# Robotic arc welding cell for vehicle subframes

**Who and why**
- Car-parts suppliers weld tubular subframes in small series, without the staff to build their own line.
- They buy a ready cell from a specialist builder, through regional dealers who install and service it.
- Volume: 100 cells a year.

**The job**
- Two six-axis arms weld at once. A third arm loads and unloads, and fetches the next subframe during welding.
- The work comes tacked: 1.25 × 0.7 × 0.2 m, 18 kg, side tubes 64 mm across. Two loose brackets are welded on.
- It has 12.2 mm holes in pairs: under the front member 522 mm apart, on top of it 510 mm, in the rear member's ears 280 mm.
- Seams must lie flat under the torches, so the work turns to any angle, half a turn in 3 s.

**Targets**
- Welding arms: 7 kg tool, centred up to 120 mm ahead of the tool face and 60 mm aside; 1.8 m reach; 130°/s on the three main axes.
- Torch tip, 300 mm ahead of the tool face, returns within 0.5 mm.
- Handling arm: 175 kg at the tool face, 2.2 m reach.
- Floor space, arm sweep apart: 4.2 × 5.2 m. Mass under 8 t.
- No unit over 2.55 m wide on the truck. Fork-truck tines are 150 × 60 mm, 1,290 mm apart.
- Main gearboxes regreased in place.
- Axis positions survive a power cut.

**Fits and surroundings**
- Tool faces: ISO 9409-1-40-4-M6 (welding), ISO 9409-1-160-11-M12 (handling).
- Supplies: 400 V three-phase, 24 V, air at 6 bar, 600 A weld current. Cabinets, torches and fence come separately.
- Indoors, 10 to 35 °C, smoke and spatter.

**Maker**
- A builder of special machinery. No dies for large parts; a small crew assembles with one overhead crane.

# The design

## What the work asks of the layout

The work turns about a level axis 895 mm above the floor, 645 mm above the deck. The welding arms stand 1,500 mm apart, 1,020 mm behind that axis. An arm's farthest shared seam, at the far edge of the front member's middle, is √(750² + 1,250²) = 1,458 mm away, so both arms reach the centre line. A stand lifts their shoulders to 1,370 mm, above the work's top at 1,240 mm. On the deck they would be at 865 mm, and the torches would have to climb over the work.

The handling arm stands 2,700 mm behind the work's axis. To lay its gripper over the subframe, its wrist stands 2,040 mm out.

| Choice | Taken | Alternative | Why it loses |
|---|---|---|---|
| Base | Two bolted halves, 3,400 × 2,250 mm | One frame, 3,400 × 4,500 mm | Both sides exceed 2,550 mm |
| Turning the work | Headstock and tailstock | Handling arm holds it | That arm could not fetch the next part |
| Welding elbow drive | Motor at the shoulder, crank and rod | Motor and reducer at the elbow | 25.7 kg × 9.81 × 0.855 m adds 216 Nm to axis 2 |
| Handling shoulder | Spring balancer | Motor alone | About 12 kNm on a 7 kNm reducer |
| Gripper | Two-sided | One-sided | A second trip at every change |

## Torque, axis by axis

Three motor sizes serve all 19 drives, so dealers stock few spares. Values are in Nm.

| Axis | To hold | Motor through gears | Rated limit |
|---|---|---|---|
| Welding 1 | Swing only | 8.4 × 3.5 × 36.75 = 1,080 | 900 |
| Welding 2 | About 800, estimated | 1,080 | 900 |
| Welding 3 | 73 from the tool, plus upper arm | 1,080 | 600, rod pins |
| Welding 4 | 13 | 1.27 × 16 × 4.67 = 95 | 60, pinion teeth |
| Welding 5 | 7 × 9.81 × (0.185 + 0.06) = 16.8, as axis 6 pulls on it | 81 | 15, bevel teeth |
| Welding 6 | 7 × 9.81 × 0.06 = 4.1 | 81 | 7, bevel teeth |
| Handling 1 | Swing only | 35 × 6.2 × 37.3 = 8,100 | 6,200 |
| Handling 2 | About 6,600, estimated | 35 × 261 = 9,100 | 7,000 |
| Handling 3 | 2,330 from the load, plus arm | 9,100 | 7,000 |
| Handling 4, 5 | 751 with the gripper | 1,080 | 900 |
| Handling 6 | 49, one side loaded | 8.4 × 105 = 880 | 600 |
| Turning the work | Depends on the fixture's balance, still to be worked out | 8.4 × 161 = 1,350 | 1,080 |

The cycloidal reducers are bought with their main bearings and seals. On handling axes 2 and 3, sixteen M16 screws pass the torque by friction: 16 × 130 kN × 0.15 × 0.105 m = 33 kNm, against a 17 kNm peak.

## Keeping a way open for the cables

The harness runs through axis 1 of every arm, and through axis 4 of the handling arm. A direct gear pair of module 2 would put the motor 90 mm off the axis. Its flange would then reach within 25 mm of the centre and hit the 55 mm cable tube. An idler moves the motor out to 256 mm, and the same train serves eight joints. Its 0.09 mm of play is 0.09 / 70 / 36.75 × 1,800 = 0.06 mm at full reach.

## Rod, forearm and wrist of the welding arm

The crank is 200 mm long. At 65° of axis 3 its lever shrinks to 85 mm, so the 860 Nm peak puts 10.2 kN in the rod. On a 20 mm pin with a 9 mm bore, loaded 18.5 mm out, that is 188 Nm and 250 MPa, against a yield point of about 650 MPa for 42CrMo4 in the 50 mm bar that its collar needs. Its fatigue strength at the edge of the press fit isn't shown and must be worked out. A screw draws the pin's 48 mm collar onto the face, so the collar takes most of the tilt off the aluminium hole.

The motors of axes 5 and 6 sit behind the elbow and drive through two steel tubes, 16 × 10 mm, fixed at both ends. An aluminium forearm would outgrow them by 11 × 10⁻⁶ × 25 K × 650 mm = 0.18 mm and load the gearheads. Ductile iron grows nearly as steel does, so the forearm is iron and the wrist fork stays aluminium. Axis 6 passes through axis 5 by a pair of mitre gears, so its torque loads axis 5 too.

## The balancer

Three nested springs give 106 N/mm together. At 70° of lean they pull 28.9 kN on a 190 mm lever and take 5.5 kNm off axis 2.

## Holding the subframe and the weld current

Eight toggle clamps press the work onto rests and pins of 12 mm. Each rest lies on a 3 mm shim pack, by which it is set to a master part. Two slides hold the loose brackets. The larger pushes 3.02 kN at 104 mm from its nest: 314 Nm, on a ball guide rated 670 Nm.

Weld current leaves by the bare rests, the fixture and the tail shaft to a 600 A collector. Rubber bushes keep the collector off the frame.

The gripper takes one subframe on each side. With the gripper estimated at 80 kg, 116 kg × 9.81 × 0.66 m = 751 Nm on axis 5.

## Pieces, materials and processes

At 100 cells a year, patterns for sand casting pay for the hollow, many-faced arm links. Straight frames are quicker to saw and weld.

| Pieces | Material | Process, and what it asks |
|---|---|---|
| Skid, stand, pedestals, fixture frame, risers | S235 | Sawn or cut from plate, welded; fixture seats drilled after welding |
| Bases, turrets, handling links, welding forearm, crank, rod | Ductile iron | Sand-cast, machined; cored rooms, raised seats |
| Welding lower arm, elbow, fork; most covers | A356 | Sand-cast, milled; draft on covers |
| Idlers, input wheels, roll gears | 42CrMo4 | Hobbed to size; no quenching to distort them |
| Motor pinions | 16MnCr5 | Hobbed, case-hardened, bore ground |
| Shafts and pins | C45, 42CrMo4 | Turned; critical bearing seats ground |
| Rests; jaws | C45; 42CrMo4 | Milled, hardened where the work lies |
| Motor adapter, motor plates, feeder plates | 6061-T6 | Turned or laser-cut |
| Code reader's frame | Galvanised DX51D | Laser-cut, folded |
| Measurement boards | FR4 | Etched, populated |

Motors, reducers, bearings, bevel gears, clamps, cylinders, ball guides and wire feeders are bought.

## Cables and hoses

The arms' lines end at sockets behind their feet. The handling arm's 24, 10 and 8 mm lines rise through a 90 mm bore; the welding arm's 18 and 10 mm lines through 48 mm. Free loops take the bending at every elbow and at the welding arms' shoulders. On the welding arm a loop also takes the turn of axis 4, so no slip ring is needed. Air and signals reach the turning fixture through a rotary union.

## Assembly and service

1. Weld the skid halves, level them on eight feet, then join them with eight M20 bolts and two dowels.
2. Build each arm from its first gearbox outward. Wrist and upper arm are shimmed on the bench.
3. Align headstock and tailstock, fit the fixture and shim its rests.
4. Crane the arms onto their seats: three M16 bolts for a welding arm, eight M24 for the handling arm.

Four shoulder gearboxes are greased through plugs in their covers. The other nine have a nipple and a drain.

## Check against the brief

| Target | Verdict |
|---|---|
| 7 kg welding tool, off centre | Missed at the limit: with the tool level and its centre 60 mm aside, axis 5 must hold 16.8 Nm on a rating of 15; it bears about 30 mm aside. Its bevel pair needs teeth rated for at least 16.8 Nm, wider or of a coarser module; whether the wrist fork has room for them must be worked out. Axis 2 to be tested: about 800 of 900 Nm |
| 1.8 m reach | Met: 1.81 m at the limit of axis 3 |
| 130°/s | Met: 150°/s |
| Torch within 0.5 mm | To be tested; axis 5 alone has 0.27 mm of play at the tip |
| 175 kg | To be tested: axis 2 holds about 6.6 of 7.0 kNm |
| 2.2 m reach | Met: 2.55 m |
| Any angle, half turn in 3 s | ±180° met; time to be tested: 2 s at 90°/s, plus ramps |
| Third arm loads, unloads and fetches | To be tested: its reach allows it, but the room round a gripper with a subframe on each side must be proved |
| Locating holes, loose brackets | Met: 12 mm pins at all three spacings, two slides. The gripper has no hold for the brackets, so they are hung on their nests by hand. Whoever does that stands among three arms: the fence's gate must stay locked until all 19 drives are stopped, the current to the torches and the gripper's valves is cut and the fixture's air is vented. None of these may come back before the gate's key, which goes in with that person, is back in its lock outside. Welding waits meanwhile, which the cycle must allow for |
| 4.2 × 5.2 m | Met: 3.80 × 4.62 m |
| Under 8 t | To be weighed; estimate 6.6 t |
| 2.55 m on the truck | Met with the arms off: 2.40 m over the docking cones and the seam's dowels |
| Fork tines | Met: openings 208 × 98 mm at 1,290 mm |
| Regreasing in place | Met on all 13 main gearboxes |
| Positions kept | To be tested; a cell on each board keeps the turn counts |
| Tool faces | Met: four M6 on a 40 mm circle, eleven M12 on 160 mm |
| Supplies | Met: 400 V motors, 24 V brakes and valves, 6 bar cylinders, 600 A collector. The wire feeders' 42 V must come from the weld sources |
| 10 to 35 °C, spatter | To be tested; the parallel rod's bearings have washers over them but no seals, which its eyes must get if dust passes |

I accept these weak spots, but for the changes named in them:
- The slim wrist shafts let axis 5 yield by 0.09° at 15 Nm, which is 0.6 mm at the torch tip. Hose pull will show there, and could alone use up the 0.5 mm allowed. How much the pull varies must be worked out before release; if it is too much, the shafts must grow thicker.
- The fixture plate shadows much of the work's underside, even when it is turned over. The seams in that shadow must be plotted and windows cut for the torches, with the rungs and hoses below moved out of the way. Whether a torch reaches its seam through them, and the stiffness left in the plate, must be worked out.
- Only the controller keeps the crank off the turret, by limiting the sum of axes 2 and 3. It halts the crank 30° below level: the crank would meet the turret's cap only at 71°, but the rod's lower pin meets the power line over that cap before 40°. A rubber-faced stop on the turret must catch the crank if that fails, as its rod holds up the upper arm; where it can stand to act before the pin reaches that line, and what the blow puts into the rod's pins, has to be worked out.
- The welding base and the handling turret have thick places that may shrink in casting. The first ones get cut up, and chills or cores must cure any hollows found.

The model below still lacks the stronger teeth, the crank's stop and the windows. The gate's interlock must be ordered with the fence and the cabinets, which come separately. All four hold up the cell's release.

design.py (build123d, millimetres) builds the pieces and their assembly, and ends with product, the parts list, where each made piece names the folder of its shop programs. Part 1 of 9:

FILE: design.py
"""Arc welding cell: two parallel-rod welding arms, a handling arm with its gripper and a positioner with its fixture, on one skid."""

import functools
import math
from collections import defaultdict, namedtuple
from contextlib import contextmanager

from build123d import *


def polar(radius, angle, centre=(0, 0)):
    return centre[0] + radius * math.cos(math.radians(angle)), centre[1] + radius * math.sin(math.radians(angle))


def circle_of(count, d, first=0, centre=(0, 0)):
    return [polar(d / 2, first + 360 * k / count, centre) for k in range(count)]


def corners(wide, high, centre=(0, 0)):
    return [(centre[0] + i * wide / 2, centre[1] + j * high / 2) for i, j in ((1, 1), (-1, 1), (-1, -1), (1, -1))]


def swung(points, angle, centre=(0, 0)):
    """Points (and their radii) turned about the origin, then moved to a centre."""
    c, s = math.cos(math.radians(angle)), math.sin(math.radians(angle))
    return [(centre[0] + x * c - y * s, centre[1] + x * s + y * c, *rest) for x, y, *rest in points]


# Fits and threads
PRESS = 0.06  # a pressed shaft is this much over its hole
BEARING_FIT, SEAT_FIT, SMALL_SEAT_FIT = 0.012, 0.02, 0.01  # k6 over the bore of a bearing; N7 under its outside, or M7 up to 30 across
HUB_FIT = 0.024  # a keyed or flatted shaft is this much over its hub
BOND_PLAY = 0.1  # filled with retaining compound
PILOT_PLAY = 0.06  # comes off the spigot
EDGE, LEAD_IN = 0.5, 0.3  # chamfers on turned pieces, and on bored and reamed seats
DRILL_POINT = 118
CORED, TOOLING_HOLE, TOOLING_SINK, SPOT_FACE = 28, 8, 19, 1.5
GREASE_THREAD = (10, 1, 10)  # size, pitch and length, for DIN 71412 nipples and DIN 906 plugs
PITCH = {3: 0.5, 4: 0.7, 5: 0.8, 6: 1, 8: 1.25, 10: 1.5, 12: 1.75, 16: 2, 20: 2.5, 24: 3}
TAP_DRILL = {3: 2.5, 4: 3.3, 5: 4.2, 6: 5, 8: 6.8, 10: 8.5, 12: 10.2, 16: 14, 20: 17.5, 24: 21}
CLEARANCE = {3: 3.4, 4: 4.5, 5: 5.5, 6: 6.6, 8: 9, 10: 11, 12: 13.5, 16: 17.5, 20: 22, 24: 25}
CAP_HEAD = {3: (5.5, 2.5), 4: (7, 3), 5: (8.5, 4), 6: (10, 5), 8: (13, 6), 10: (16, 8), 12: (18, 10), 16: (24, 14), 20: (30, 17)}  # ISO 4762: head, key
HEX_HEAD = {8: (13, 5.3, 6.8), 10: (16, 6.4, 8.4), 16: (24, 10, 14.8), 20: (30, 12.5, 18), 24: (36, 15, 21.5)}  # ISO 4017, ISO 4032: flats, head, nut
WASHERS = {16: (17, 30, 3), 24: (25, 44, 4)}  # ISO 7089: bore, outside, thickness

# Materials and finishes
IRON, CAST_ALU, STEEL, SHAFT_STEEL = "ductile iron", "aluminium A356", "mild steel S235", "steel C45"
GEAR_STEEL, ALLOY_STEEL, ALU = "case-hardening steel 16MnCr5", "alloy steel 42CrMo4", "aluminium 6061-T6"
GROUND_BAR, STRUT_STEEL = "hardened shaft steel", "galvanised steel DX51D"
ORANGE, WHITE, GREY, YELLOW, BLACK = "#e8732c paint", "#f2f2f2 paint", "#9a9a9a paint", "#d8d810 paint", "blackened steel"

W_ROW, W_SPACING, W_FOOT_LEVEL, W_LEAN = -400, 1500, 755, 19
W_POSES = {"left": (-1, -24.3, 10.4), "right": (1, -26.5, -24.2)}  # side, axis 1, slope of the forearm (down)
H_ROW, H_FOOT_LEVEL, H_POSE = 1280, 330, (91, 0.5, 0.2, -1.5, 89.3, 0)
W_PARKED, H_WAITING = ((0, 0, 0, 0, 0, 0), (50, 0, 0, 0, 0, 0)), (-91, -30, 15, 0, 10, 180)

# Servomotors: flange face at z = 0, shaft toward +z. Pilot, bolt circle and shaft are those of the catalogue frames 60, 130 and 180
Motor = namedtuple("Motor", "flange thick body bevel length bore pilot bolts screw shaft reach key lid lid_screw plug_at plug_high")
WRIST_MOTOR = Motor(60, 8, 60, 16, 120, 50, 50, 70, 4, 14, 30, 5, 56, 3, 14, 8)
MAIN_MOTOR = Motor(130, 14, 110, 28, 135, 88, 110, 145, 8, 22, 55, 6, 102, 5, 30, 20)
HEAVY_MOTOR = Motor(180, 20, 180, 46, 230, 150, 114.3, 200, 12, 35, 70, 10, 170, 6, 55, 20)
KEYWAY_DEPTH = {5: 2.3, 6: 2.8, 10: 3.3}  # DIN 6885, in the hub
# Two set screws hold each gear along its motor's shaft: their size and length, how far they stand from the hub's end, and their angles from the key
SET_SCREW, SET_SCREW_AT, SET_SCREW_ANGLES = (6, 6), 6, (90, 180)
MOTOR_PADS, PAD_RELIEF = {"Gearhead": (64, 32), "Main": (126, 34), "Heavy": (180, 48)}, 2  # size and corner of the faced seats, and their height over the raw casting
HEAVY_WINDOW, WINDOW_CORNER = corners(109, 109), 16
WRIST_SERVO = "AC servo motor frame 60, 400 V 0.4 kW 1.27 N m 5000 rpm, with shaft seal, 24 V brake, resolver and thermal protector"
MAIN_SERVO = "AC servo motor frame 130, 400 V 2 kW 8.4 N m 4000 rpm, with shaft seal, 24 V brake, resolver and thermal protector"
HEAVY_SERVO = "AC servo motor frame 180, 400 V 5.5 kW 35 N m 4000 rpm, with shaft seal, 24 V brake, resolver and thermal protector"

# Cycloidal reducers: output face at z = 0, input toward +z. Each ring of screws carries its axis' peak torque by friction
Reducer = namedtuple("Reducer", "output lip carrier body flange under over length case_bolts case_screw case_count out_bolts out_screw out_count")
HOLLOW = Reducer(199, 20, 186, 210, 250, 42, 60, 72, 232, 8, 8, 162, 12, 6)
SLEW = Reducer(336, 23, 330, 414, 588, 67, 165, 135, 552, 12, 24, 260, 16, 12)
HEAVY = Reducer(300, 27, 284, 320, 370, 28, 61, 130, 345, 12, 24, 210, 16, 16)
TOOL = Reducer(124, 17, 110, 128, 160, 18, 38, 65, 144, 6, 16, 80, 10, 8)
TABLE = Reducer(182, 19, 166, 190, 244, 20, 40, 80, 220, 10, 8, 130, 12, 6)
HOLLOW_RATIO, SLEW_RATIO, HEAVY_RATIO, TOOL_RATIO, TABLE_RATIO, GEARHEAD_RATIO = 36.75, 37.3, 261, 105, 161, 16
HOLLOW_UNIT = "hollow cycloidal reducer size 100C, 36.75:1, 980 N m, with main bearings and seal"
SLEW_UNIT = "hollow cycloidal reducer size 700C, 37.3:1, 6860 N m, with main bearings and seal"
HEAVY_UNIT = "cycloidal reducer size 700, 261:1, 7000 N m, with main bearings and seal"
TOOL_UNIT = "cycloidal reducer size 60, 105:1, 600 N m, with main bearings and seal"
TABLE_UNIT = "cycloidal reducer size 110, 161:1, 1080 N m, with main bearings and seal"
GEARHEAD = "planetary gearbox size 60, 16:1, 44 N m, backlash 3 arcmin, hollow output 16 with clamp collar"
INPUT_ENDS, INPUT_WALL = {"Heavy": 150, "Tool": 78, "Table": 145}, 8
HOLLOW_BORE, HOLLOW_SEAT, HOLLOW_HUB, SLEW_BORE, SLEW_HUB, HUB_KEY = 62, 80, 76, 110, 130, 10
GEARHEAD_LENGTH, GEARHEAD_PILOT, GEARHEAD_SCREWS = 60, 40, circle_of(4, 52, 45)
GEARHEAD_GRIP, COLLAR_SCREW, COLLAR_PLAY = (-14, 13.5), (11, 9), 0.05

# Gear train ahead of a hollow reducer, in the reducer's frame with the motor toward +x
MODULE, WHEEL_TEETH, IDLER_TEETH, PINION_TEETH = 2, 70, 83, 20
# The wheels are hobbed in tempered steel and not quenched, so they keep their size: 0.09 of play over both meshes, 0.12 arcmin at the joint, 0.06 at 1800 of reach
WHEEL_BACKLASH, PINION_BACKLASH = 0.02, 0.03
IDLER_AT = MODULE * (WHEEL_TEETH + IDLER_TEETH) / 2
MOTOR_AT = IDLER_AT + MODULE * (IDLER_TEETH + PINION_TEETH) / 2
GEAR_LEVEL, GEAR_WIDTH, CHAMBER_RIM, MOTOR_LEVEL, PINION_OUT = 76, 16, 97, 109, 27
PINION_REACH = MOTOR_LEVEL - GEAR_LEVEL  # from a motor's flange to the far face of its pinion; PINION_OUT more where the motor stands back
PINION_HUB = (34, GEAR_WIDTH + 12)  # diameter and end
CHAMBER = [(0, 0, 129), (IDLER_AT, 0, 92), (MOTOR_AT, 0, 58), (IDLER_AT, 0, 92)]
PIN, WASHER = 20, 1.5
IDLER_RECESS, IDLER_RING, IDLER_KEEPERS = 66, 2, circle_of(3, 51)

# Bearings: what they are sold as, bore, outside, width
BEARINGS = {
    "Idler": ("BEARING 6004", 20, 42, 12),
    "Shaft": ("BEARING 6000", 10, 26, 8),
    "Ring": ("thin-section ball bearing 61820, 100 x 125 x 13", 100, 125, 13),
    "Rod": ("tapered roller bearing 32004, 20 x 42 x 15", 20, 42, 15),
    "Elbow": ("tapered roller bearing 32007, 35 x 62 x 18", 35, 62, 18),
    "Pinion": ("angular contact bearing pair 7000 DB, 10 x 26 x 16", 10, 26, 16),
    "Tilt": ("angular contact bearing 71808, 40 x 52 x 7", 40, 52, 7),
    "Cross": ("angular contact bearing pair 71901 DB, 12 x 24 x 12", 12, 24, 12),
    "Flange": ("angular contact bearing 71903, 17 x 30 x 7", 17, 30, 7),
    "Forearm": ("thin-section ball bearing 61832, 160 x 200 x 20", 160, 200, 20),
    "Cheek": ("ball bearing 6010, 50 x 80 x 16", 50, 80, 16),
    "Balancer": ("spherical roller bearing 22206, 30 x 62 x 20", 30, 62, 20),
    "Tail": ("sealed toroidal roller bearing C 4010-2CS5V, 50 x 80 x 30", 50, 80, 30),
}
SEALS = {"Forearm": (108, 125, 7), "Tube": (55, 68, 8), "Slew": (100, 120, 12), "Tilt": (40, 47, 4), "Flange": (20, 30, 5), "Elbow": (42, 62, 7), "Nose": (160, 200, 12)}  # shaft, outside, width
# Laminated shims (bore, outside) are peeled at assembly, to 0.02 of backlash in a bevel pair and 0.03 of preload in a pair of bearings
SHIM, SHIMS = 0.5, {"Pinion": (10, 14), "Wheel": (20, 26), "Mitre": (12, 20), "Tilt": (40, 43.5), "Elbow": (52, 61), "Roll": (100, 107)}

# Measurement board and sockets
BOARD, BOARD_THICK, BOARD_CELL = (140, 76), 1.6, (46, 6)
BOARD_CELL_PEGS = circle_of(2, 17, 0, BOARD_CELL)
BOARD_SCREWS, BOARD_SUPPLY, BOARD_RESOLVERS = corners(130, 66), (0, -30), (-20, 30)
SOCKET, SOCKET_SCREWS, SOCKET_CUT = (44, 114, 46), corners(32, 103), corners(35, 82)  # Han 16B bulkhead housing
PLUG_SCREWS, PLUG_FLANGE = [(0, -30), (0, 30)], 10
GROMMETS = {"Wrist": (9, 12), "Main": (10, 14), "Heavy": (14, 18)}  # cable, hole
LOOM, LOOM_HOLE, LOOM_WAYS = (10, 10, 8), 30, circle_of(3, 15, 90)  # the cables through the handling arm's axis 4
BUNDLE = {"Heavy": (GROMMETS["Heavy"][1], (12, -17)), "Main": (GROMMETS["Main"][1], (-12, -17)), "Loom": (LOOM_HOLE, (0, 12))}  # the grommets at each end of its elbow's loop: hole, centre
BUNDLE_WAYS = [BUNDLE["Heavy"][1], BUNDLE["Main"][1], *swung(LOOM_WAYS, 0, BUNDLE["Loom"][1])]
TWIN_CLAMP, TWIN_WAYS = (30, 36, 27), [(-10, 13), (10, 13)]
W_EARTH, H_EARTH, P_EARTH = (160, 100), (180, 140), (100, -172)

# Welding arm. Each link: x forward, y to its left, z up, the origin on its own axis
W_SHOULDER, W_LOWER, W_OFFSET, W_FORE, W_FLANGE, W_CRANK = (100, 615), 855, 150, 870, 65, 200
W_FEET = [(-210, 260), (-210, -260), (280, 0)]
W_BASE_BACK, W_BASE_TOP, W_OUTPUT_1 = -220, 142, 203
W_BOX_SCREWS, W_BOARD_AT = corners(440, 44, (0, 98)), (-95, 78)
W_BOX_SIDE = [(W_BASE_BACK, 14), (W_BASE_BACK, W_BASE_TOP), (-280, 180, 10), (-372, 180, 10), (-432, 14, 10)]
W_SOCKET_FACE = Plane((-400, 0, 14 + 166 * 32 / 60), x_dir=(0, -1, 0), z_dir=(-166, 0, 60))
W_SOCKETS = [(-70, 0), (4, 0)]
W_MOTOR_1_ANGLE, W_MOTOR_2_ANGLE = 143, 243
W_FLOOR, W_TURRET_FOOT, W_DECK, W_CAP = 238, 255, W_OUTPUT_1 + MOTOR_LEVEL + PINION_OUT, 384
W_TURRET_PLAN = [(162, -190, 12), (162, 190, 12), (-95, 190, 20), (-222, 266, 30), (-318, 138, 30), (-230, 52, 20), (-195, -20, 20), (-108, -190, 20)]
W_GEAR_ROOM = [(0, 0, 138), (IDLER_AT, 0, 94), (MOTOR_AT, 0, 58), (IDLER_AT, 0, 94)]
W_FLOOR_SCREWS = [(144, -172), (144, 172), (-20, 174), (-214, 232), (-284, 140), (-160, -52), (-98, -172)]
W_FLOOR_DOWELS, W_GAUGE_LEVEL = [(144, -130), (-138, -88)], 196
W_ROOF, W_CAP_THICK, W_CAP_SCREWS, W_CAP_PLUG = 368, 8, corners(180, 120), (-84, 0)
W_OUTPUT_2 = 108  # from the middle to each shoulder reducer's output face
W_COVER = [(0, 0, 155), (MOTOR_AT, 0, 84)]
W_COVER_SCREWS = [*(polar(142, a) for a in (75, 145, 215, 285)), (172, 99), (172, -99)]
W_COVER_DOWELS = [polar(142, a) for a in (110, 250)]
W_CHEEK, W_ARM_HALF, W_EYE_HALF = 64, 86, 71
W_ARM_SIDE, W_NECK_SIDE = [(-24, 16), (153, 16), (121, 640), (112, 658), (-24, 698)], [(-24, 640), (117, 640), (44, W_LOWER), (-24, W_LOWER)]
W_ARM_TOE, W_ARM_MOUTH = (122, 16, 30), [(W_CHEEK, -14), (38, 62)]
W_COLLAR_AT, W_COLLAR, W_COLLAR_HIGH = (96, 0, 634), [(-10, 95), (26, 95), (34, 87), (34, 46), (50, 41)], 36
W_CRANK_NOSE, W_NOSE_THICK = polar(92, 32), 55
W_CRANK_SCREWS, W_CRANK_FACES, W_ROD_FACE = circle_of(6, 70), (-62, -42), -40
W_ROD_SHOULDER, W_PIN_WASHER = 3, 4
W_ROD_EYE = 2 * BEARINGS["Rod"][3] + W_ROD_SHOULDER
W_FORK = (74, 105)
W_CAP_CIRCLE = 74
W_ROLL_MODULE, W_ROLL_WHEEL, W_ROLL_PINION = 1.5, 112, 24
W_MOTOR_4 = (-W_ROLL_MODULE * (W_ROLL_WHEEL + W_ROLL_PINION) / 2, W_OFFSET)
W_ROLL_CASE = [(0, W_OFFSET, 100), (*W_MOTOR_4, 50)]
W_ROLL_SCREWS = [*(polar(94, a, (0, W_OFFSET)) for a in (30, 100, 260, 330)), polar(44, 180, W_MOTOR_4)]
W_ROLL_DOWELS, W_ROLL_BACKLASH = [polar(94, 0, (0, W_OFFSET)), polar(44, 135, W_MOTOR_4)], 0.02
W_PLATE, W_HUB, W_CASE_BACK, W_ROLL_GEARS, W_TUBE_BACK, W_CASE_FRONT, W_TUBE_STEP, W_NOSE = 52, 66, 85, 112, 140, 160, 298, 306
W_TUBE, W_TUBE_BORE, W_FORK_BACK = 108, 84, -85
W_TUBE_CORE, W_TUBE_LAND, W_TUBE_TAPER = 96, 24, 36  # the forearm is cored wider between its journal and the land for the fork's screws
W_TUBE_SCREWS, W_FORK_SCREWS = [polar(46, a) for a in (60, 120, 240, 300)], corners(20, 94)
W_TUBE_END, W_TUBE_DOWEL, W_FORK_DOWELS = W_TUBE_BACK - 4, [(0, 46)], circle_of(2, 96, 45)
W_BOX_TURN, W_BOX_BACK, W_PLUG_AT, W_LOOP_CLAMP = 10, -142, 215, (-60, 75)
W_SHOULDER_LOOP, W_ELBOW_LOOP, W_ROLL_LOOP = 310, 300, 280  # the free lengths of the harness at axes 2 and 3, and how far its loop for axis 4 runs back
W_BOX_RIM_SCREWS = circle_of(4, 172, W_BOX_TURN + 5)
WRIST_SHAFT, WRIST_SHAFT_AT = 16, 33
WRIST_SHAFTS, W_BOX_ENTRIES = circle_of(2, 2 * WRIST_SHAFT_AT), circle_of(2, 50)
# Wrist gears; their levels count from the middle of the wrist
BEVEL_MODULE, BEVEL_PINION, BEVEL_WHEEL, BEVEL_SHIFT, MITRE_MODULE, MITRE_TEETH, BEVEL_BACKLASH = 1.5, 13, 52, 0.3, 2, 14, 0.02
PINION_SHANK, PINION_RING, PINION_SPACER, PINION_PIN = 10, 44, 5, 100
WHEEL_BORE, WHEEL_FACES, MITRE_BORE, MITRE_FACES, DRAW = 20, (43, 51), 12, (11.5, 19), 0.3  # a shaft ends DRAW short, so that its screw clamps the gear
CROSS_RING, SPINDLE_RINGS = 22, (MITRE_FACES[1] + SHIM, 38)
W_SLOT, W_WRIST_HALF, W_WRIST_ROOM, W_WRIST_SCREWS = 19, 54, 82, circle_of(3, 93)
W_TILT_RING, W_TRUNNION, W_TRUNNION_TIP, W_TRUNNION_PIN, TRUNNION_DOWEL = W_SLOT + SEALS["Tilt"][2], 38, 1, 8, 4
FEEDER_LEVEL, FEEDER_PLATE, FEEDER, FEEDER_FRONT = 276, 10, (322, 208, 205), 77
INSULATOR_FOOT, INSULATOR = 30, 3
FEEDER_PAD_SCREWS, FEEDER_SCREWS, HOSE_SCREWS = corners(30, 70, (120, 0)), corners(240, 150, (-84, 0)), [(-400, -30), (-400, 30)]

# Handling arm, in the same frames
H_SHOULDER, H_LOWER, H_OFFSET, H_FORE, H_FLANGE = (320, 780), 1075, 200, 1142, 200
H_FEET = [(x, side * y) for x, y in ((240, 335), (300, 265), (-240, 335), (-300, 265)) for side in (1, -1)]
H_BASE_BACK, H_BASE_TOP, H_BOLT_SEAT, H_OUTPUT_1, H_PLATE = -326, 95, 91, 220, (385, 430)
H_HOOD_SCREWS, H_BOARD_AT, H_SOCKETS = [(y, 55) for y in (-200, -120, 120, 200)], (-230, 112), [(0, 68), (0, 128)]
H_POSTS, H_POST_LONG, SLEW_DOWELS, H_GAUGE = corners(210, 144, (0, 99)) + corners(630, 144, (0, 99)), 70, circle_of(2, SLEW.case_bolts), (0, -346)
H_WINDOW, H_GASKET, H_GASKET_GAP = (620, 110, (0, 99)), (10, 5), 3.5
H_CABLE_WAY, H_BASE_CABLES = (-80, 80, 40, 84, 20), ((24, 0), (10, -45), (8, 38))  # diameter and place of the power, resolver and air lines
H_CABLE_LEVEL = sum(H_CABLE_WAY[2:4]) / 2
H_HOOD_SIDE = [(H_BASE_BACK, 12), (H_BASE_BACK, 187), (-350, 211), (-720, 220), (-649, 12)]
H_HOOD_BACK = Plane((-649, 0, 12), x_dir=(0, -1, 0), z_dir=(-208, 0, -71))
H_PANEL_SCREWS = [(x, y) for x in (-358, 358) for y in (25, 160)] + [(-120, 192), (120, 192)]
SLEW_MODULE, SLEW_WHEEL, SLEW_PINION, SLEW_GEARS, SLEW_WIDTH, SLEW_BACKLASH = 3, 124, 20, 140, 20, 0.06
SLEW_PINION_HUB = (50, 40)
H_MOTOR_1 = (0, SLEW_MODULE * (SLEW_WHEEL + SLEW_PINION) / 2)
H_SEAT_1, H_WINDOW_1 = corners(194, 172, (0, -4)), corners(123, 101, (0, -4))  # this motor's cored window stops short of the reducer's ring of screws
H_OUTPUT_2, H_MOTOR_2, H_OUTPUT_3, H_MOTOR_3 = -36, 144, -250, -90  # y of output faces and motor flanges
H_TRUNNION, H_BALANCER_LINE, H_BALANCER_PIN, H_EARS = (-300, 648), -220, polar(190, 192), 192
H_TURRET_PLAN, H_TURRET_SIDE, H_KERB = [(-303, 0), (-305, -100), (-255, -225), (-172, -330)], 172, 452
H_BOWL_CENTRE, H_BOWL_RADII, H_BOWL_ENDS, H_BOWL_RIM, H_BOWL_WALL = (-6, -64), (360, 417), (-66, 17), 490, 16
H_OUTER_WALL, H_CHAMFER, H_ARCHES, H_ARCH = 36, (30, 110), (-114, 14, 142), (50, 448)
H_GUIDE_SCREWS, H_PLUG, H_FORK_PADS = [(50, 505), (20, 560), (70, 570)], (130, -120), (112, -120)
# z, back, front, inner face, outer face
H_ARM_ROWS = [(100, -92, 170, -33, -302), (195, -42, 206, -33, -302), (290, -27, 210, -33, -302), (385, -48, 196, -56, -323), (480, -80, 181, -105, -365), (575, -108, 171, -154, -394),
              (670, -131, 168, -182, -413), (765, -151, 167, -189, -423), (860, -167, 166, -189, -425), (955, -178, 165, -189, -425), (1050, -182, 164, -189, -425)]
H_ARM_WALL, H_ARM_BOSSES, H_LID_SCREWS = 14, [(-62, 820), (86, 820), (-62, 520), (86, 520)], circle_of(6, 256, 30)
H_EQUIPMENT_HOLES, H_INNER_BOSSES, H_CLIP_HOLES, H_EYE_BOSS = [(64, -120), (112, -120)], [(-18, 400), (130, 400)], [(-8, 553), (136, 553)], (-312, 952)
# The harness leaves the lower arm below the circle that the axis 4 gear case sweeps, and hangs in a loop to a bracket on the arm housing
H_ARM_PORT, H_LOOP_FOOT = Plane((64, -165, 615), x_dir=(1, 0, 0), z_dir=(0, *polar(1, 11))), (0, -8, 305)
H_BRACKET, H_BRACKET_EYE = (20, 17), (-158, -55)
H_OUTPUT_4, H_NOSE, H_TUBE_END, H_MOTOR_4_ANGLE = -133, 225, 690, -8
H_NOSE_SEAL = H_NOSE - SEALS["Nose"][2]
H_NOSE_RING = H_NOSE_SEAL - 1 - BEARINGS["Forearm"][3]
H_MOTOR_4 = polar(MOTOR_AT, H_MOTOR_4_ANGLE, (0, H_OFFSET))
H_ROLL_CASE = [(-180, 378, 165), (-180, 150, 100), (-138, 18, 30), (30, 12, 100), (338, 66, 30), (338, 252, 30), (158, 378, 30)]
H_ROLL_SCREWS = [(-160, 200), (-122, 38), (40, 34), (318, 84), (318, 240), (150, 358), (-70, 346)]
H_TUBE_SCREWS, H_WRIST_SCREWS = circle_of(8, 124), circle_of(8, 208, 22.5)
H_ROLL_DOWELS, H_TUBE_DOWELS, H_WRIST_DOWEL, H_BRIDGE = [(-150, 268), (225, 66)], circle_of(2, 124, 22.5), [polar(104, 45)], (172, 7)
H_CHAMBER_PLATE = SEALS["Tube"][2]
H_OUTPUT_5, H_CHEEK, H_OUTPUT_6, H_MOTOR_6 = 95, (-100, -135), 168, 83
H_TILT_CASE = [(0, 0, 136), (-215, 0, 116), (-300, 0, 38), (-215, 0, 116)]
H_TILT_SCREWS = [(98, 98), (98, -98), (-60, 127), (-60, -127), (-235, 98), (-235, -98), (-322, 0)]
H_SIDE, H_AIR_HOLE = [(0, 0, 76), (-262, 0, 100)], (-265, -50)
H_RELIEF, H_RELIEF_HALF = [(-150, 97, 0), (-182, 97), (-212, 115, 0), (-150, 115, 0)], 70
H_SIDE_SCREWS, H_TILT_CAP_SCREWS = [(66, 0), (-120, 77), (-120, -77), (-353, 0)], circle_of(4, 160)
# Nested springs (wire, outside, active coils), 106 N/mm and 12.8 kN as fitted: they take 3.4, 4.3 and 5.5 kN m off axis 2 at 45, 55 and 70 degrees
SPRINGS = {"Balancer spring": (25, 288, 4.5), "Middle spring": (21, 230, 6), "Inner spring": (17, 180, 8)}
SPRING_FREE, SPRING_SEATS, EYE_NECK, EYE_THREAD = 515, (-70, 325), 62, 32
SPRING_STEP, SPRING_PLAY = 5, 3  # each spring stands a step behind the next smaller one, and that step centres it
SPRING_SETBACK = {name: SPRING_STEP * k for k, name in enumerate(reversed(SPRINGS))}
BALANCER_BACK, BALANCER_NOSE, ROD_GUIDE, GUIDE_ENDS, BUSH = -110, 372, 60, (140, 376), (36, 44, 30)
BALANCER_SCREWS, TRUNNION, SPRING_PLATE, CHEEK_AXLE = circle_of(6, 330), 40, 25, 48
TOOL_DOWEL, *TOOL_THREADS = circle_of(12, 160)
TOOL_SCREWS, TOOL_PILOT = TOOL_THREADS[::2], 100

MOTOR_HOOD_SCREWS, MOTOR_HOOD_ENTRY, H_CABLE_HOLE, H_CAP_SCREWS = [(-30, 90), (-30, -90)], (10, 152), (-66, 66), circle_of(3, 216)

# Skid and stand; y = 0 is the seam between the skid's halves
SKID_HALF, SKID_END, BEAM, BEAM_WALL, BAR, DECK_SHEET = 1700, 2250, 220, 8, 25, 5
DECK = BEAM + BAR + DECK_SHEET
REAR_ROWS = [110, 810, 1395, 2140]
FORK_AT, FORK, TIE_AT = 645, (220, 110), 1600
SEAM_BOLTS, SEAM_PAD = corners(120, 80, (TIE_AT, 20)), 20  # from the middle of the beam
FOOT_OUT, FOOT_ANCHOR, FRONT_FOOT_AT = 115, (80, 0), 1330  # each half stands on four feet of its own; on site it is levelled, grouted and anchored
FOOT_ROWS, FOOT_PLATE = ((BEAM + FOOT_OUT, 1), (SKID_END - BEAM - FOOT_OUT, -1)), 42
LIFTING_BLOCK = (60, 100)
BAY_CORNER, BAY_DEPTH, BAY_ANGLE = 922, 330, 33
BAY_RUN = BAY_DEPTH / math.tan(math.radians(BAY_ANGLE))
DECK_HALF, BLUE, GREEN = 1635, "#c6f4fb paint", "#c4f7c8 paint"
PAD_ANCHORS, PAD_DOWEL, PAD_GAP, ANCHOR_SLEEVE = [(447, 235), (547, 235)], (497, 235), 30, 22
TUBE, STAND_LONG, STAND_ROWS, STAND_LEGS = 75, 2140, (-167.5, -692.5), 990
STAND_TOP, STAND_FEET = W_FOOT_LEVEL - BAR, [(x, y) for y in STAND_ROWS for x in (-STAND_LEGS, 0, STAND_LEGS)]

# Positioner; the fixture's origin lies on its axis, in the middle of the cell
P_ROW, P_LEVEL, PEDESTAL_AT, PEDESTAL_TOP = -1420, 895, 1070, 598
PEDESTAL_ANCHORS, STOCK_BOLTS = corners(180, 440), corners(190, 280)
P_OUTPUT, P_MOTOR, P_FACE, TAIL_FACE, TAIL_BLOCK = -993, 153, -970, 930, (978, 1168)
P_WEB, P_ADAPTER_FLANGE = 35, 20
P_WEB_BACK = TABLE.over + P_WEB  # the reducer's case stands out behind the web, and centres the motor adapter
ADAPTER_SCREWS, END_SCREWS, STAY_SCREWS = circle_of(8, 236), corners(70, 60), [(-34, -15), (-34, 15)]
END_DOWELS, END_THICK, TAIL_SHAFT, STAY_PEGS = circle_of(2, 92, 90), 30, 40, [(24, 0), (132, 0)]
INDEX_CIRCLE, INDEX_HOLE, INDEX_SCREWS, INDEX_BLOCK = 335, 20, (-32, 32), (55, -150, P_LEVEL - PEDESTAL_TOP - BAR)
P_SOCKET, P_SOCKET_SIZE, P_SOCKET_SCREWS = (0, -168), 72, corners(56, 56)
FIXTURE_ENDS, FIXTURE_HALF, FIXTURE_TOP = (P_FACE + END_THICK, TAIL_FACE - END_THICK), 350, 2
FIXTURE_HEAD, FIXTURE_NECK = FIXTURE_ENDS[0] + 15, 235  # beyond the neck, the frame passes the headstock with more than the finger gap of ISO 13854
CLAMP_HALF, CLAMP_SIDE_SCREWS, CLAMP_BELLY_SCREWS, FINGER_SCREWS = 27, corners(40, 45, (-65, 27.5)), corners(40, 36, (-65, 0)), [(68, 0), (86, 0)]
FINGER_REACH, FINGER_FACE, CLAMP_BELLY, SLIM_HALF, UPRIGHT_SCREWS = 118, 15, 20, 22.5, corners(45, 45, (-77, 29))
POWER_CLAMP = "pneumatic clamp cylinder, bore 63, 6 bar, with toggle linkage, arm and end sensors"
FLAT_CLAMP = "pneumatic clamp cylinder, flat barrel of bore 63, 6 bar, with toggle linkage, one-sided arm and end sensors"
SLIM_CLAMP = "pneumatic clamp cylinder, bore 40, 6 bar, with toggle linkage, one-sided arm and end sensors"
# Clamps of the right half. Round each, places count along its arm and then toward its riser, which stands to the arm's left (hand 1) or right
Clamp = namedtuple("Clamp", "pivot level heading hand opening")
CLAMPS = {"End": Clamp((480, 0), 308, 180, 1, 75), "Front": Clamp((484, -398), 182, 50, -1, 90), "Rear": Clamp((330, 397), 237, 307, 1, 90), "Middle": Clamp((226, -290), 347, 90, 1, 90)}
JAW_AT, ARM_ROW, ARM_LEVELS, PRESSURE_PLATE, JAW_SCREWS = (122, -60), -38, (70, 100), 15, circle_of(2, 30)
END_ARM_LEVELS, BLOCK_ENDS, BLOCK_SIZE, BLOCK_SCREWS, TONGUE, END_JAW_WIDE = (50, 75), (100, 178), (60, 55), [(20, 0), (50, 0)], 30, 40
PIN_AT, SLIM_ARM_LEVELS, PRESSURE_PIN, ARM_GRIP = (110, -35), (25, 48), 53, 18

# Every riser is a weldment that is screwed and dowelled down, and every rest, jaw and nest lies on a shim pack, by which it is set to the work
Foot = namedtuple("Foot", "long wide screws dowels")
FEET = {"Long foot": Foot(168, 100, corners(140, 40), [(-70, -40), (70, -40)]), "Short foot": Foot(114, 84, corners(58, 30, (0, 5)), [(-14, -17), (14, 22)]),
        "Guide foot": Foot(60, 86, [(0, -4), (0, 30)], circle_of(2, 18, 0, (0, 13)))}
RISER_FEET = {"End": ("Long foot", (-14, 42)), "Front": ("Long foot", (JAW_AT[0], -8)), "Rear": ("Short foot", (147, 69)), "Middle": ("Short foot", (-29, 64.5))}
FOOT_THICK, WEB, BLADE, GUSSET, SHELF, SHELF_DROP, CLAMP_SHELF, GUIDE_GAP, GUIDE_WIDE, GUIDE_FOOT_AT = 12, 15, 20, 10, 20, 49, 15, 2, 30, (JAW_AT[0], 93)
SHIM_PACK, REST, REST_SEAT, REST_HEADS, REST_SCREWS, REST_DOWELS, REST_PIN, REST_PLATE = 3, (112, 20, 20), 26, 11, circle_of(2, 92), circle_of(2, 66), 12, 15
TABLE_LEVEL, TABLE_THICK, TABLE_SHIM, TABLE_ENDS, TABLE_HALF, TABLE_SCREWS, TABLE_DOWEL = 62, 25, 5, (410, 702), 402, (445, 670), 640
BEARER_ROW, BEARER_ENDS, BEARER, TABLE_STOP, TABLE_STOP_SCREWS = 250, (430, 785), (65, 30), 34, circle_of(2, 36, 90, (17, 0))
END_LUGS = {"Head lug": (-900, 70, 35, -21), "Tail lug": (888, 40, 65, 8)}  # x of its screws, length, height, and how far its middle lies off them
LUG_ROW, LUG_WIDE, LUG_SCREWS, END_BOX_AT = 180, 90, circle_of(2, 24, 90), (-850, 58)
BASE_PLAN, BASE_TOP, BASE_SCREWS, BASE_PINS = (-213, 213, -325, 200), 22, [(188, -306), (142, -110), (188, 181)], [(-95, -331), (95, -331), (219, -80)]
COLUMN_AT, SHELF_TOP, MIDDLE_GUIDE_AT, MIDDLE_GUIDE_FOOT, REST_ARM_AT, REAR_REST = (153, -250), 172, 103, 54, 146, (150, 142)
HOSE_HOLES, VALVES_AT, VALVE_SCREWS, VALVE_ROWS = [(0, -197), (228, -235), (-228, -235)], 858, corners(84, 160, (0, -110)), [-59 - 14 * k for k in range(8)]

# Pushers, drawn run out. The cylinders' ends are those of ISO 15552; their rods are ordered with a coarse thread
Pusher = namedtuple("Pusher", "size length bolts screw nose rod thread thread_long shoulder stroke")
CENTRE_PUSHER, END_PUSHER, LIFTER = Pusher(78, 161, 56.5, 8, 28, 20, 16, 37, 77, 40), Pusher(93, 208, 72, 10, 35, 25, 20, 40, 126, 80), Pusher(95, 150, 72, 8, 18, 20, 16, 37, 73, 40)
AIR_CYLINDER = "pneumatic cylinder ISO 15552, bore 63, stroke 40, with end sensors"
END_CYLINDER = "pneumatic cylinder ISO 15552, bore 80, stroke 80, with end sensors"
FLAT_CYLINDER = "flat pneumatic cylinder, non-rotating oval piston of bore 50, stroke 40, with end sensors"
RAIL_GUIDE = "wide linear ball guide size 35, rail 69 x 200, with carriage, static pitch moment 670 N m"
CYLINDER_BOSS, CYLINDER_CAP, LIFTER_BOSS, LIFTER_SCREWS = 45, 36, 32, corners(24, LIFTER.bolts)
CENTRE_BACK, CENTRE_LEVEL, END_PUSHER_AT, END_PUSHER_FOOT, LIFTER_AT = -215, 62, (640, 75, 152), 667, (0, 246)
DECK_END, DECK_TOP, DECK_SIDE, CENTRE_CARRIAGE, END_CARRIAGE = -22, 138, 58, -78, 467
# A slide's places count from the middle of its carriage, x toward the work
RAIL_ROWS = (35, -45, -125)
RAIL_ENDS, RAIL_SCREWS, CARRIAGE_HIGH, CARRIAGE_SCREWS = (-145, 55), [(x, y) for x in RAIL_ROWS for y in (20, -20)], 35, corners(60, 107)
RAIL, RAIL_SCREW, RAIL_HEADS, CARRIAGE, CARRIAGE_SCREW = (69, 19), 6, 10, (103, 120), 8
SLIDE_ENDS, SLIDE_HALF, SLIDE_THICK, NEST_PINS, CENTRE_NEST, END_NEST = (-47, 101), 63, 12, circle_of(2, 24), 212, 256

# The work, a subframe. Rows of a cross member: x, front, back, bottom, top
WORK_TUBE, WORK_WALL, WORK_BEND, WORK_SEAM, WORK_HOLE = 64, 2.5, 70, 0.15, REST_PIN + 0.2
WORK_FLAT, WORK_DROP, WORK_TIPS, SPIGOT_TIP, WORK_TAPER, WORK_CORNER = (76, 44), 26, {"Front": -6, "Rear": 40}, 56, (-74, -108), -150
CROWN_AT, CROWN_ROWS, MIDDLE_REST_LEVEL, EAR_AT = (290, 290), (-92, 80), 220, 140
FRONT_MEMBER = [(130, -230, -145, 277, 345), (190, -225, -141, 262, 337), (255, -212, -132, 232, 311), (310, -195, -126, 216, 284), (350, -177, -128, 210, 264)]
REAR_MEMBER = [(162, 90, 195, 189, 330), (215, 95, 185, 215, 322), (255, 100, 168, 238, 307), (286, 104, 160, 249, 293)]

# Grease ways, an inlet and a drain to each gearbox: axis, centre, face and end
GREASE_WAYS = {
    "Welder 1": (("x", (0, 280), 162, 134), ("z", polar(MOTOR_AT, W_MOTOR_1_ANGLE), W_FLOOR, W_TURRET_FOOT)),
    "Handler 1": tuple(("z", centre, H_PLATE[1] - 4, H_PLATE[0] + 10) for centre in ((135, 175), (40, -215))),
    "Handler 2": tuple(("y", polar(172, angle, H_SHOULDER), 122, 94) for angle in (90, 270)),
    "Handler 3": tuple(("y", centre, H_MOTOR_3, H_MOTOR_3 - 28) for centre in ((110, 30), (0, -110))),
    "Handler 4": (("z", (-216, 20), 378, 322), ("z", (-216, -10), 13, 76)),
    "Handler 5": (("z", (-110, 178), 130, 100), ("z", (-215, 178), -120, -70)),
    "Handler 6": (("z", (94, 0), 93, 52), ("z", (94, 0), -93, -52)),
    "Positioner": (("y", (0, 130), -100, -85), ("y", (0, 130), 100, 85)),
}

# Gripper, below the tool face
SPINE_END, COUPLING_LEVEL, GRIP_PAD, GRIP_BACK, GRIP_PAD_SCREWS = -520, -340, 12, 15, corners(50, 60)
GRIP_FACE, GRIP_PAD_DOWELS, TOOL_PLATE, SPINE_TOP = TUBE / 2 + GRIP_PAD + GRIP_BACK, circle_of(2, 56), 15, -35
UPPER_PIVOT, LOWER_PIVOT, LOWER_ROW, UPPER_PAD, FEELER_ROW, GRIP_OPENING = (348, -170), (260, -739), -40.5, -254, 255, 90
GRIP_SHELF = UPPER_PIVOT[1] - CLAMP_BELLY - CLAMP_SHELF
# Each clamp shuts on the line between its two supports: the upper one between the buttons, the lower one between the pins
BUTTON_LEVEL, FEELER_LEVEL, BUTTON_HIGH, PIN_SHOULDER = UPPER_PIVOT[1] - FINGER_REACH, LOWER_PIVOT[1] + FINGER_REACH, 8, 10
PROBE_LEVEL, PROBE_SCREWS, STOP_BACK, STOP_FACE, STOP_LEVEL, STOP_BUTTONS = -404, corners(36, 36), 142, 198, BUTTON_LEVEL - 10, [(-90, 10), (90, 10)]
FEELER_FACE, SENSOR_AT, SENSOR_HOLDER, SENSOR_GAP = 215, (18, -655), 150, 2
PICK_ROW, PICK_LEVEL, WORK_CROWN = 460, 544, 345  # in the fixture: the tool face as the gripper lies level on the cross member, and that member's top

# Strut frame, 41 x 41 channel
STRUT, STRUT_WALL, POST_AT, POST_ROWS, POST_FOOT, POST_LONG = 41, 2.5, 1720, (-570, -1548), 48, 2037
RAIL_DEEP, STRUT_SPACER = 21, 22
POST_SLOTS, READER_SCREWS, READER_LEAD = [24 + 51 * k for k in range(40)], corners(56, 102), (46, 0)

# ---------------------------------------------------------------- Sketches and features

Hole = namedtuple("Hole", "mouth way d depth tap tap_depth ream through pitch", defaults=[0])
Seat = namedtuple("Seat", "mouth way d depth through")
Facing = namedtuple("Facing", "mouth way area")
BackFacing = namedtuple("BackFacing", "mouth way size corners")
Saddle = namedtuple("Saddle", "mouth way d depth")
Turning = namedtuple("Turning", "axis outer inner")
Teeth = namedtuple("Teeth", "module count start end backlash")
Keyway = namedtuple("Keyway", "width reach start end")
Slot = namedtuple("Slot", "width depth")

pieces, features = {}, {}
current = {"features": [], "stock": 0}

def piece(name, entry):
    """Lists a piece. Its function then takes a machining stock: with one, it gives the blank as cast or cut."""
    def register(function):
        @functools.cache
        @functools.wraps(function)
        def build(stock=0):
            current.update(features=[], stock=stock)
            shape = function()
            features[function.__name__] = current["features"]
            taps = [f for f in current["features"] if isinstance(f, Hole) and f.tap]
            if taps and "bought" in entry:
                entry["threads"] = [{"male": False, "d": f.tap, "pitch": f.pitch, "from": list(f.mouth), "to": list(f.mouth + f.way * f.tap_depth)} for f in taps]
            return shape
        pieces[name] = entry
        build.material = entry.get("material")
        return build
    return register


def made(name, material, finish=ORANGE, **more):
    return piece(name, {"folder": name.lower().replace(" ", "_"), "material": material, "finish": finish, **more})


def bought(name, sold_as, grams, finish="steel", material="steel", **more):
    return piece(name, {"bought": sold_as, "grams": grams, "finish": finish, "material": material, **more})


def plane(axis, level=0):
    """The sketch plane at a level along "x" (y, z), "y" (x, z), "z" (x, y) or a plane's normal."""
    if isinstance(axis, Plane):
        return axis.offset(level)
    return {"x": Plane.YZ, "y": Plane.XZ, "z": Plane.XY}[axis].offset(-level if axis == "y" else level)


def spot(axis, centre, level):
    return plane(axis, level).from_local_coords((*centre, 0))


def heading(axis, start, end):
    return (spot(axis, (0, 0), end) - spot(axis, (0, 0), start)).normalized()


def disc(d, centre=(0, 0)):
    with BuildSketch() as sketch:
        with Locations(centre):
            Circle(d / 2)
    return sketch.sketch


def closed(runs):
    """A face from runs of one point (a corner) or three (an arc), with straight lines between them."""
    edges = []
    for run, after in zip(runs, runs[1:] + runs[:1]):
        if len(run) == 3:
            edges.append(Edge.make_three_point_arc(*run))
        if (Vector(run[-1]) - Vector(after[0])).length > 1e-6:
            edges.append(Edge.make_line(run[-1], after[0]))
    face = Face(Wire(edges))
    return Sketch([face if face.normal_at().Z > 0 else -face])


def outline(points, radius=0):
    """A polygon with round corners; a third number gives a corner its own radius."""
    runs = []
    for before, here, after in zip(points[-1:] + points[:-1], points, points[1:] + points[:1]):
        r, corner = here[2] if len(here) > 2 else radius, Vector(*here[:2])
        a, b = (Vector(*before[:2]) - corner).normalized(), (Vector(*after[:2]) - corner).normalized()
        half = math.radians(a.get_angle(b)) / 2
        runs.append([corner + a * (r / math.tan(half)), corner + (a + b).normalized() * (r / math.sin(half) - r), corner + b * (r / math.tan(half))] if r else [corner])
    return closed(runs)


def rect(a0, a1, b0, b1, radius=0):
    return outline([(a0, b0), (a1, b0), (a1, b1), (a0, b1)], radius)


def square(size, radius=0, centre=(0, 0)):
    return outline(corners(size, size, centre), radius)


def bevelled(a0, a1, b0, b1, bevel, radius=0):
    return outline([(a0 + bevel, b0), (a1 - bevel, b0), (a1, b0 + bevel), (a1, b1 - bevel), (a1 - bevel, b1), (a0 + bevel, b1), (a0, b1 - bevel), (a0, b0 + bevel)], radius)


def belt(circles, grow=0):
    """The outline of a belt laid anticlockwise round circles (x, y, radius)."""
    leaves = [math.degrees(math.atan2(b[1] - a[1], b[0] - a[0]) - math.acos((a[2] - b[2]) / math.dist(a[:2], b[:2]))) for a, b in zip(circles, circles[1:] + circles[:1])]
    return closed([[polar(r + grow, on + (off - on) % 360 * k / 2, (x, y)) for k in range(3)] for (x, y, r), on, off in zip(circles, leaves[-1:] + leaves[:-1], leaves)])


def pad(axis, sketch, start, end, rounds=(0, 0), draft=0, mode=Mode.ADD):
    """Extrudes a sketch between two levels; rounds are the edge radii at start and end."""
    way = heading(axis, start, end)
    face = (plane(axis, start) * sketch).face()
    solid = extrude(face if face.normal_at().dot(way) > 0 else -face, abs(end - start), taper=draft, mode=Mode.PRIVATE).solid()
    for radius, which in zip(rounds, (0, -1)):
        if radius:
            solid = solid.fillet(radius, solid.faces().sort_by(Axis((0, 0, 0), way))[which].outer_wire().edges())
    add(solid, mode=mode)


def pocket(axis, sketch, start, end, rounds=(0, 0), draft=0):
    pad(axis, sketch, start, end, rounds, draft, Mode.SUBTRACT)


def lofted(axis, sections, ruled=True, mode=Mode.ADD):
    loft([(plane(axis, level) * sketch).face() for level, sketch in sections], ruled=ruled, mode=mode)


def stepped(start, *steps):
    """(diameter, level) points of a stepped shaft or bore, from its start and each step's (diameter, end)."""
    return [p for (d, end), begin in zip(steps, [start, *(s[1] for s in steps)]) for p in ((d, begin), (d, end))]


def turned(axis, outer, inner=None, centre=(0, 0), edge=EDGE, mode=Mode.ADD):
    """Revolves an outside and a bore, each as (diameter, level) with rising levels; square outer corners get a chamfer."""
    inner = inner or [(0, outer[0][1]), (0, outer[-1][1])]
    ring = [Vector(d / 2, s) for d, s in outer + inner[::-1]]
    broken = []
    for before, here, after in zip(ring[-1:] + ring[:-1], ring, ring[1:] + ring[:1]):
        a, b = here - before, after - here
        size = min(edge, 0.4 * a.length, 0.4 * b.length)
        sharp = size > 0.05 and here.X > 0 and a.normalized().cross(b.normalized()).Z > 0.999
        broken.append([here - a.normalized() * size, here + b.normalized() * size] if sharp else [here])
    outside, inside = ([(2 * p.X, p.Y) for run in runs for p in run] for runs in (broken[:len(outer)], broken[len(outer):]))
    current["features"].append(Turning(axis, outside, inside[::-1]))
    section = Face(Wire.make_polygon([spot(axis, (centre[0] + d / 2, centre[1]), s) for d, s in outside + inside]))
    revolve(section, Axis(spot(axis, centre, 0), heading(axis, 0, 1)), mode=mode)


def sink(axis, centres, face, way, profile):
    """Cuts a round (diameter, depth) profile into a face at each centre."""
    points = [(0, 0, profile[0][1]), *((d / 2, 0, s) for d, s in profile), *([(0, 0, profile[-1][1])] if profile[-1][0] else [])]
    cutter = Solid.revolve(Face(Wire.make_polygon(points)), 360, Axis.Z)
    add([Plane(spot(axis, centre, face), z_dir=way).location * cutter for centre in centres], mode=Mode.SUBTRACT)


def drill_tip(d):
    return d / 2 / math.tan(math.radians(DRILL_POINT / 2))


def drilled(axis, centres, d, face, end, through=True, ream=False):
    way, depth = heading(axis, face, end), abs(end - face)
    current["features"] += [Hole(spot(axis, c, face), way, d, depth, 0, 0, ream, through) for c in centres]
    if not current["stock"]:
        mouth = [(d + 2 * LEAD_IN, 0), (d, LEAD_IN)] if ream else [(d, 0)]
        sink(axis, centres, face, way, mouth + [(d, depth)] + ([] if through else [(0, depth + drill_tip(d))]))


def tapped(axis, centres, size, face, end, through=False):
    """Threads from a face to a level; a blind one is drilled two pitches deeper."""
    way, length, core = heading(axis, face, end), abs(end - face), TAP_DRILL[size]
    depth = length if through else length + 2 * PITCH[size]
    current["features"] += [Hole(spot(axis, c, face), way, core, depth, size, length, False, through, PITCH[size]) for c in centres]
    if not current["stock"]:
        sink(axis, centres, face, way, [(size, 0), (size, length)] + ([] if through else [(core, length), (core, depth), (0, depth + drill_tip(core))]))


def grease_ways(*ways):
    """Threads for a grease nipple or a drain plug, drilled on into a gearbox."""
    size, pitch, length = GREASE_THREAD
    for axis, centre, face, end in ways:
        way, depth, core = heading(axis, face, end), abs(end - face), size - pitch
        current["features"].append(Hole(spot(axis, centre, face), way, core, depth, size, length, False, False, pitch))
        if not current["stock"]:
            sink(axis, [centre], face, way, stepped(0, (size, length), (core, depth)) + [(0, depth + drill_tip(core))])


def bored(axis, d, face, floor, centres=((0, 0),), through=False):
    """A machined seat with a lead-in. A blank has it cored, less the stock, unless it is small."""
    way, depth, stock = heading(axis, face, floor), abs(floor - face), current["stock"]
    current["features"] += [Seat(spot(axis, c, face), way, d, depth, through) for c in centres]
    if not stock:
        sink(axis, centres, face, way, [(d + 2 * LEAD_IN, 0), (d, LEAD_IN), (d, depth)])
    elif d > CORED and (through or depth > stock):
        sink(axis, centres, face, way, stepped(-stock, (d - 2 * stock, depth + stock if through else depth - stock)))


def bolt_holes(axis, centres, size, face, end, head=None):
    """Clearance holes, counterbored from the face down to the level of the heads."""
    if head is not None:
        bored(axis, CAP_HEAD[size][0] + 1.5, face, head, centres)
    drilled(axis, centres, CLEARANCE[size], face if head is None else head, end)


def dowel_holes(axis, centres, d, face, end):
    drilled(axis, centres, d, face, end, through=False, ream=True)


def tooling_holes(axis, centres, face, end, sunk=()):
    """Holes by which iron and steel are screwed to the machine's table, sunk at the levels that are milled"""
    for level in sunk:
        drilled(axis, centres, TOOLING_SINK, level, level + math.copysign(7, face + end - 2 * level), through=False)
    drilled(axis, centres, TOOLING_HOLE, face, end)


def faced(axis, level, side, sketch=None):
    """Marks the flat faces at a level that look to one side (1 or -1) as machined, within a sketch if one is given."""
    current["features"].append(Facing(spot(axis, (0, 0), level), heading(axis, side, 0), sketch and plane(axis, level) * sketch))


def motor_pad(axis, kind, centre, face, side, angle=0, sweep=None):
    """A motor's seat that looks to one side, between walls: it is faced through its pilot bore, in that bore's set-up"""
    size, corner = MOTOR_PADS[kind]
    points = swung(sweep or corners(size, size), angle, centre) if corner < size / 2 else []
    plan = outline(points, corner) if points else disc(size, centre)
    pad(axis, plan & square(size, 0, centre) if sweep else plan, face - side * (PAD_RELIEF + 2), face + side * current["stock"])
    current["features"].append(BackFacing(spot(axis, centre, face), heading(axis, 0, side), size, [spot(axis, p, face) for p in points]))


def flat(d, start, end):
    """A driving flat, a tenth of the diameter deep, on the +x side of a shaft along z."""
    pocket("x", rect(-d, d, start, end), 0.4 * d, d)
    faced("x", 0.4 * d, 1, rect(-d, d, start, end))


def flatted(d):
    return disc(d) - rect(0.4 * d + 0.02, d, -d, d)


def keyway(width, reach, start, end):
    current["features"].append(Keyway(width, reach, start, end))
    pocket("z", rect(0, reach, -width / 2, width / 2), start, end)


def slotted(width, top, floor):
    """A milled slot along x, right through the top of a bar."""
    current["features"].append(Slot(width, top - floor))
    pocket("z", rect(-1000, 1000, -width / 2, width / 2), top, floor)


def half_tooth(module, count, radius, backlash):
    """Half the angle that a 20 degree involute tooth spans at a radius."""
    involute = lambda a: math.tan(a) - a
    base = module * count / 2 * math.cos(math.radians(20))
    return math.degrees((math.pi / 2 - backlash / module) / count + involute(math.radians(20)) - involute(math.acos(min(base / radius, 1))))


def spur_teeth(module, count, start, end, backlash):
    """Cuts the tooth gaps of a spur gear along z; one tooth points to +x."""
    r = module * count / 2
    current["features"].append(Teeth(module, count, start, end, backlash))
    root, top = r - 1.25 * module, r + 1.1 * module
    low = max(r * math.cos(math.radians(20)), r - module)
    flank = [(s, half_tooth(module, count, s, backlash)) for s in (low, r, top)]
    foot = (root, flank[0][1] + math.degrees(0.14 * module / root))
    tooth = [[(s, -a) for s, a in run] for run in ([foot], flank)] + [flank[::-1], [foot]]
    wheel = closed([[polar(s, a + 360 * k / count) for s, a in run] for k in range(count) for run in tooth])
    add(Solid.extrude(Face(disc(2 * top + 2).wire(), [wheel.wire()]), (0, 0, end - start)).moved(Pos(0, 0, start)), clean=False, mode=Mode.SUBTRACT)


# ---------------------------------------------------------------- Standard parts


@functools.cache
def make_cap_screw(size, length):
    head, key = CAP_HEAD[size]
    with BuildPart() as screw:
        turned("z", stepped(-length, (size, 0), (head, size)), edge=0)
        pocket("z", outline(circle_of(6, key / math.cos(math.pi / 6))), 0.45 * size, size)
    return screw.part


@functools.cache
def make_set_screw(size, length):
    with BuildPart() as screw:
        turned("z", [(0.8 * size, -length), (size, 0.1 * size - length), (size, 0)], edge=0)
        pocket("z", outline(circle_of(6, size / 2 / math.cos(math.pi / 6))), -0.4 * size, 0)
    return screw.part


@functools.cache
def make_hex_bolt(size, length):
    flats, head, _ = HEX_HEAD[size]
    with BuildPart() as bolt:
        pad("z", disc(size), -length, 0)
        pad("z", outline(circle_of(6, flats / math.cos(math.pi / 6))), 0, head)
    return bolt.part


@functools.cache
def make_nut(size):
    flats, _, high = HEX_HEAD[size]
    with BuildPart() as nut:
        pad("z", outline(circle_of(6, flats / math.cos(math.pi / 6))) - disc(size), 0, high)
    return nut.part


@functools.cache
def make_bearing_ring(kind, which):
    _, bore, outside, width = BEARINGS[kind]
    race = bore + 0.32 * (outside - bore)
    small, large = (bore, race) if which == "inner" else (race + 0.1, outside)
    with BuildPart() as ring:
        pad("z", disc(large) - disc(small), 0, width)
    return ring.part


def bearing_seat(kind):
    outside = BEARINGS[kind][2]
    return outside - (SEAT_FIT if outside > 30 else SMALL_SEAT_FIT)


def sleeve(bore, outside, length, edge=EDGE):
    with BuildPart() as ring:
        turned("z", stepped(0, (outside, length)), stepped(0, (bore, length)), edge=edge)
    return ring.part


@functools.cache
def make_washer(size):
    return sleeve(*WASHERS[size], edge=0)


@functools.cache
def make_dowel(d, length):
    with BuildPart() as dowel:
        turned("z", stepped(0, (d, length)), edge=d / 10)
    return dowel.part


@functools.cache
def make_shim(kind):
    bore, outside = SHIMS[kind]
    return sleeve(bore + 0.1, outside, SHIM, edge=0)


@functools.cache
def make_seal(kind):
    shaft, outside, width = SEALS[kind]
    case, lip = outside - 0.3 * (outside - shaft), shaft - 0.05 * (outside - shaft)
    with BuildPart() as ring:
        turned("z", stepped(0, (outside + 0.3, width)), [(case, 0), (case, 0.55 * width), (lip, 0.7 * width), (lip, width)], edge=0)
    return ring.part


def end_cover(bore, width):
    with BuildPart() as cover:
        turned("z", stepped(0, (bore + 0.3, width)), stepped(0, (0, 2), (bore - 4, width)), edge=0)
    return cover.part


def grease_thread(length):
    size, pitch, _ = GREASE_THREAD
    return [{"male": True, "d": size, "pitch": pitch, "from": [0, 0, 0], "to": [0, 0, -length]}]


@bought("Grease nipple", "cone grease nipple DIN 71412 A, M10 x 1", 7, "zinc steel", threads=grease_thread(5.5))
def make_grease_nipple():
    with BuildPart() as nipple:
        turned("z", stepped(-5.5, (GREASE_THREAD[0], 4)) + [(5, 8), (6.5, 9.5), (6.5, 10.5), (4.5, 12.5)], edge=0)
        pad("z", outline(circle_of(6, 11 / math.cos(math.pi / 6))), 0, 4)
    return nipple.part


@bought("Drain plug", "taper screw plug DIN 906, M10 x 1", 4, "zinc steel", threads=grease_thread(8))
def make_drain_plug():
    with BuildPart() as plug:
        pad("z", disc(GREASE_THREAD[0]), -8, 0)
        pocket("z", outline(circle_of(6, 5 / math.cos(math.pi / 6))), -4, 0)
    return plug.part


# ---------------------------------------------------------------- Servomotors


def motor_levels(m):
    """Front and back of the stator, of the rear shield, of the brake and of the resolver."""
    return [-round(m.length * share) for share in (0.15, 0.56, 0.6, 0.67, 0.84, 0.97)]


def motor_case(m):
    front, _, shield, brake, _, _ = motor_levels(m)
    half = m.body / 2
    with BuildPart() as case:
        pad("z", square(m.flange) & disc(m.bolts + 2.4 * m.screw), -m.thick, 0)
        pad("z", bevelled(-half, half, -half, half, m.bevel, 2), -m.length, -m.thick)
        turned("z", stepped(-1, (m.pilot - PILOT_PLAY, 3)))
        turned("z", stepped(-m.length, (m.bore, brake), (m.shaft + 4.1, shield), (m.bore, front + 3), (m.shaft + 4.1, 3)), edge=0, mode=Mode.SUBTRACT)
        pad("z", rect(m.plug_at - 4, m.bore / 2 + 1, -8, 8), -m.length, 3 - m.length)
        pad("z", rect(m.plug_at - 12, m.plug_at, -10, 10, 2), -m.length, -m.length - m.plug_high)  # keyed socket for power, brake and resolver
        for screw in circle_of(4, m.bolts, 45):
            pocket("z", disc(CAP_HEAD[m.screw][0] + 1, screw), -m.thick, -m.length)
        bolt_holes("z", circle_of(4, m.bolts, 45), m.screw, -m.thick, 0)
        tapped("z", circle_of(4, m.lid, 45), m.lid_screw, -m.length, -m.length + 3 * m.lid_screw)
    return case.part


def motor_stator(m):
    front, back, *_ = motor_levels(m)
    with BuildPart() as stator:
        turned("z", stepped(back, (m.bore - 8, back + 6), (m.bore, front - 6), (m.bore - 8, front)), stepped(back, (0.6 * m.bore, front)), edge=0)
    return stator.part


def motor_rotor(m):
    front, back, *_, tail = motor_levels(m)
    with BuildPart() as rotor:
        turned("z", stepped(tail, (m.shaft + 4, back + 6), (0.6 * m.bore - 1, front - 6), (m.shaft + 4, 3), (m.shaft + HUB_FIT, m.reach)), edge=0)
        pad("z", rect(0, m.shaft / 2 + KEYWAY_DEPTH[m.key] - 0.3, -m.key / 2 + 0.02, m.key / 2 - 0.02), m.reach / 4, m.reach - 1)  # DIN 6885 key
    return rotor.part


def motor_brake(m):
    *_, front, back, _ = motor_levels(m)
    with BuildPart() as brake:
        pad("z", disc(m.bore) - disc(m.shaft + 4.4), back, front)
    return brake.part


def motor_resolver(m):
    *_, front, back = motor_levels(m)
    with BuildPart() as resolver:
        pad("z", disc(0.55 * m.bore) - disc(m.shaft + 4.6), back, front)
    return resolver.part


@bought("Wrist motor case", WRIST_SERVO, 480, ORANGE, "aluminium")
def make_wrist_motor_case():
    return motor_case(WRIST_MOTOR)


@bought("Wrist motor stator", WRIST_SERVO, 440, "copper")
def make_wrist_motor_stator():
    return motor_stator(WRIST_MOTOR)


@bought("Wrist motor rotor", WRIST_SERVO, 260)
def make_wrist_motor_rotor():
    return motor_rotor(WRIST_MOTOR)


@bought("Wrist motor brake", WRIST_SERVO, 250, BLACK)
def make_wrist_motor_brake():
    return motor_brake(WRIST_MOTOR)


@bought("Wrist motor resolver", WRIST_SERVO, 40)
def make_wrist_motor_resolver():
    return motor_resolver(WRIST_MOTOR)
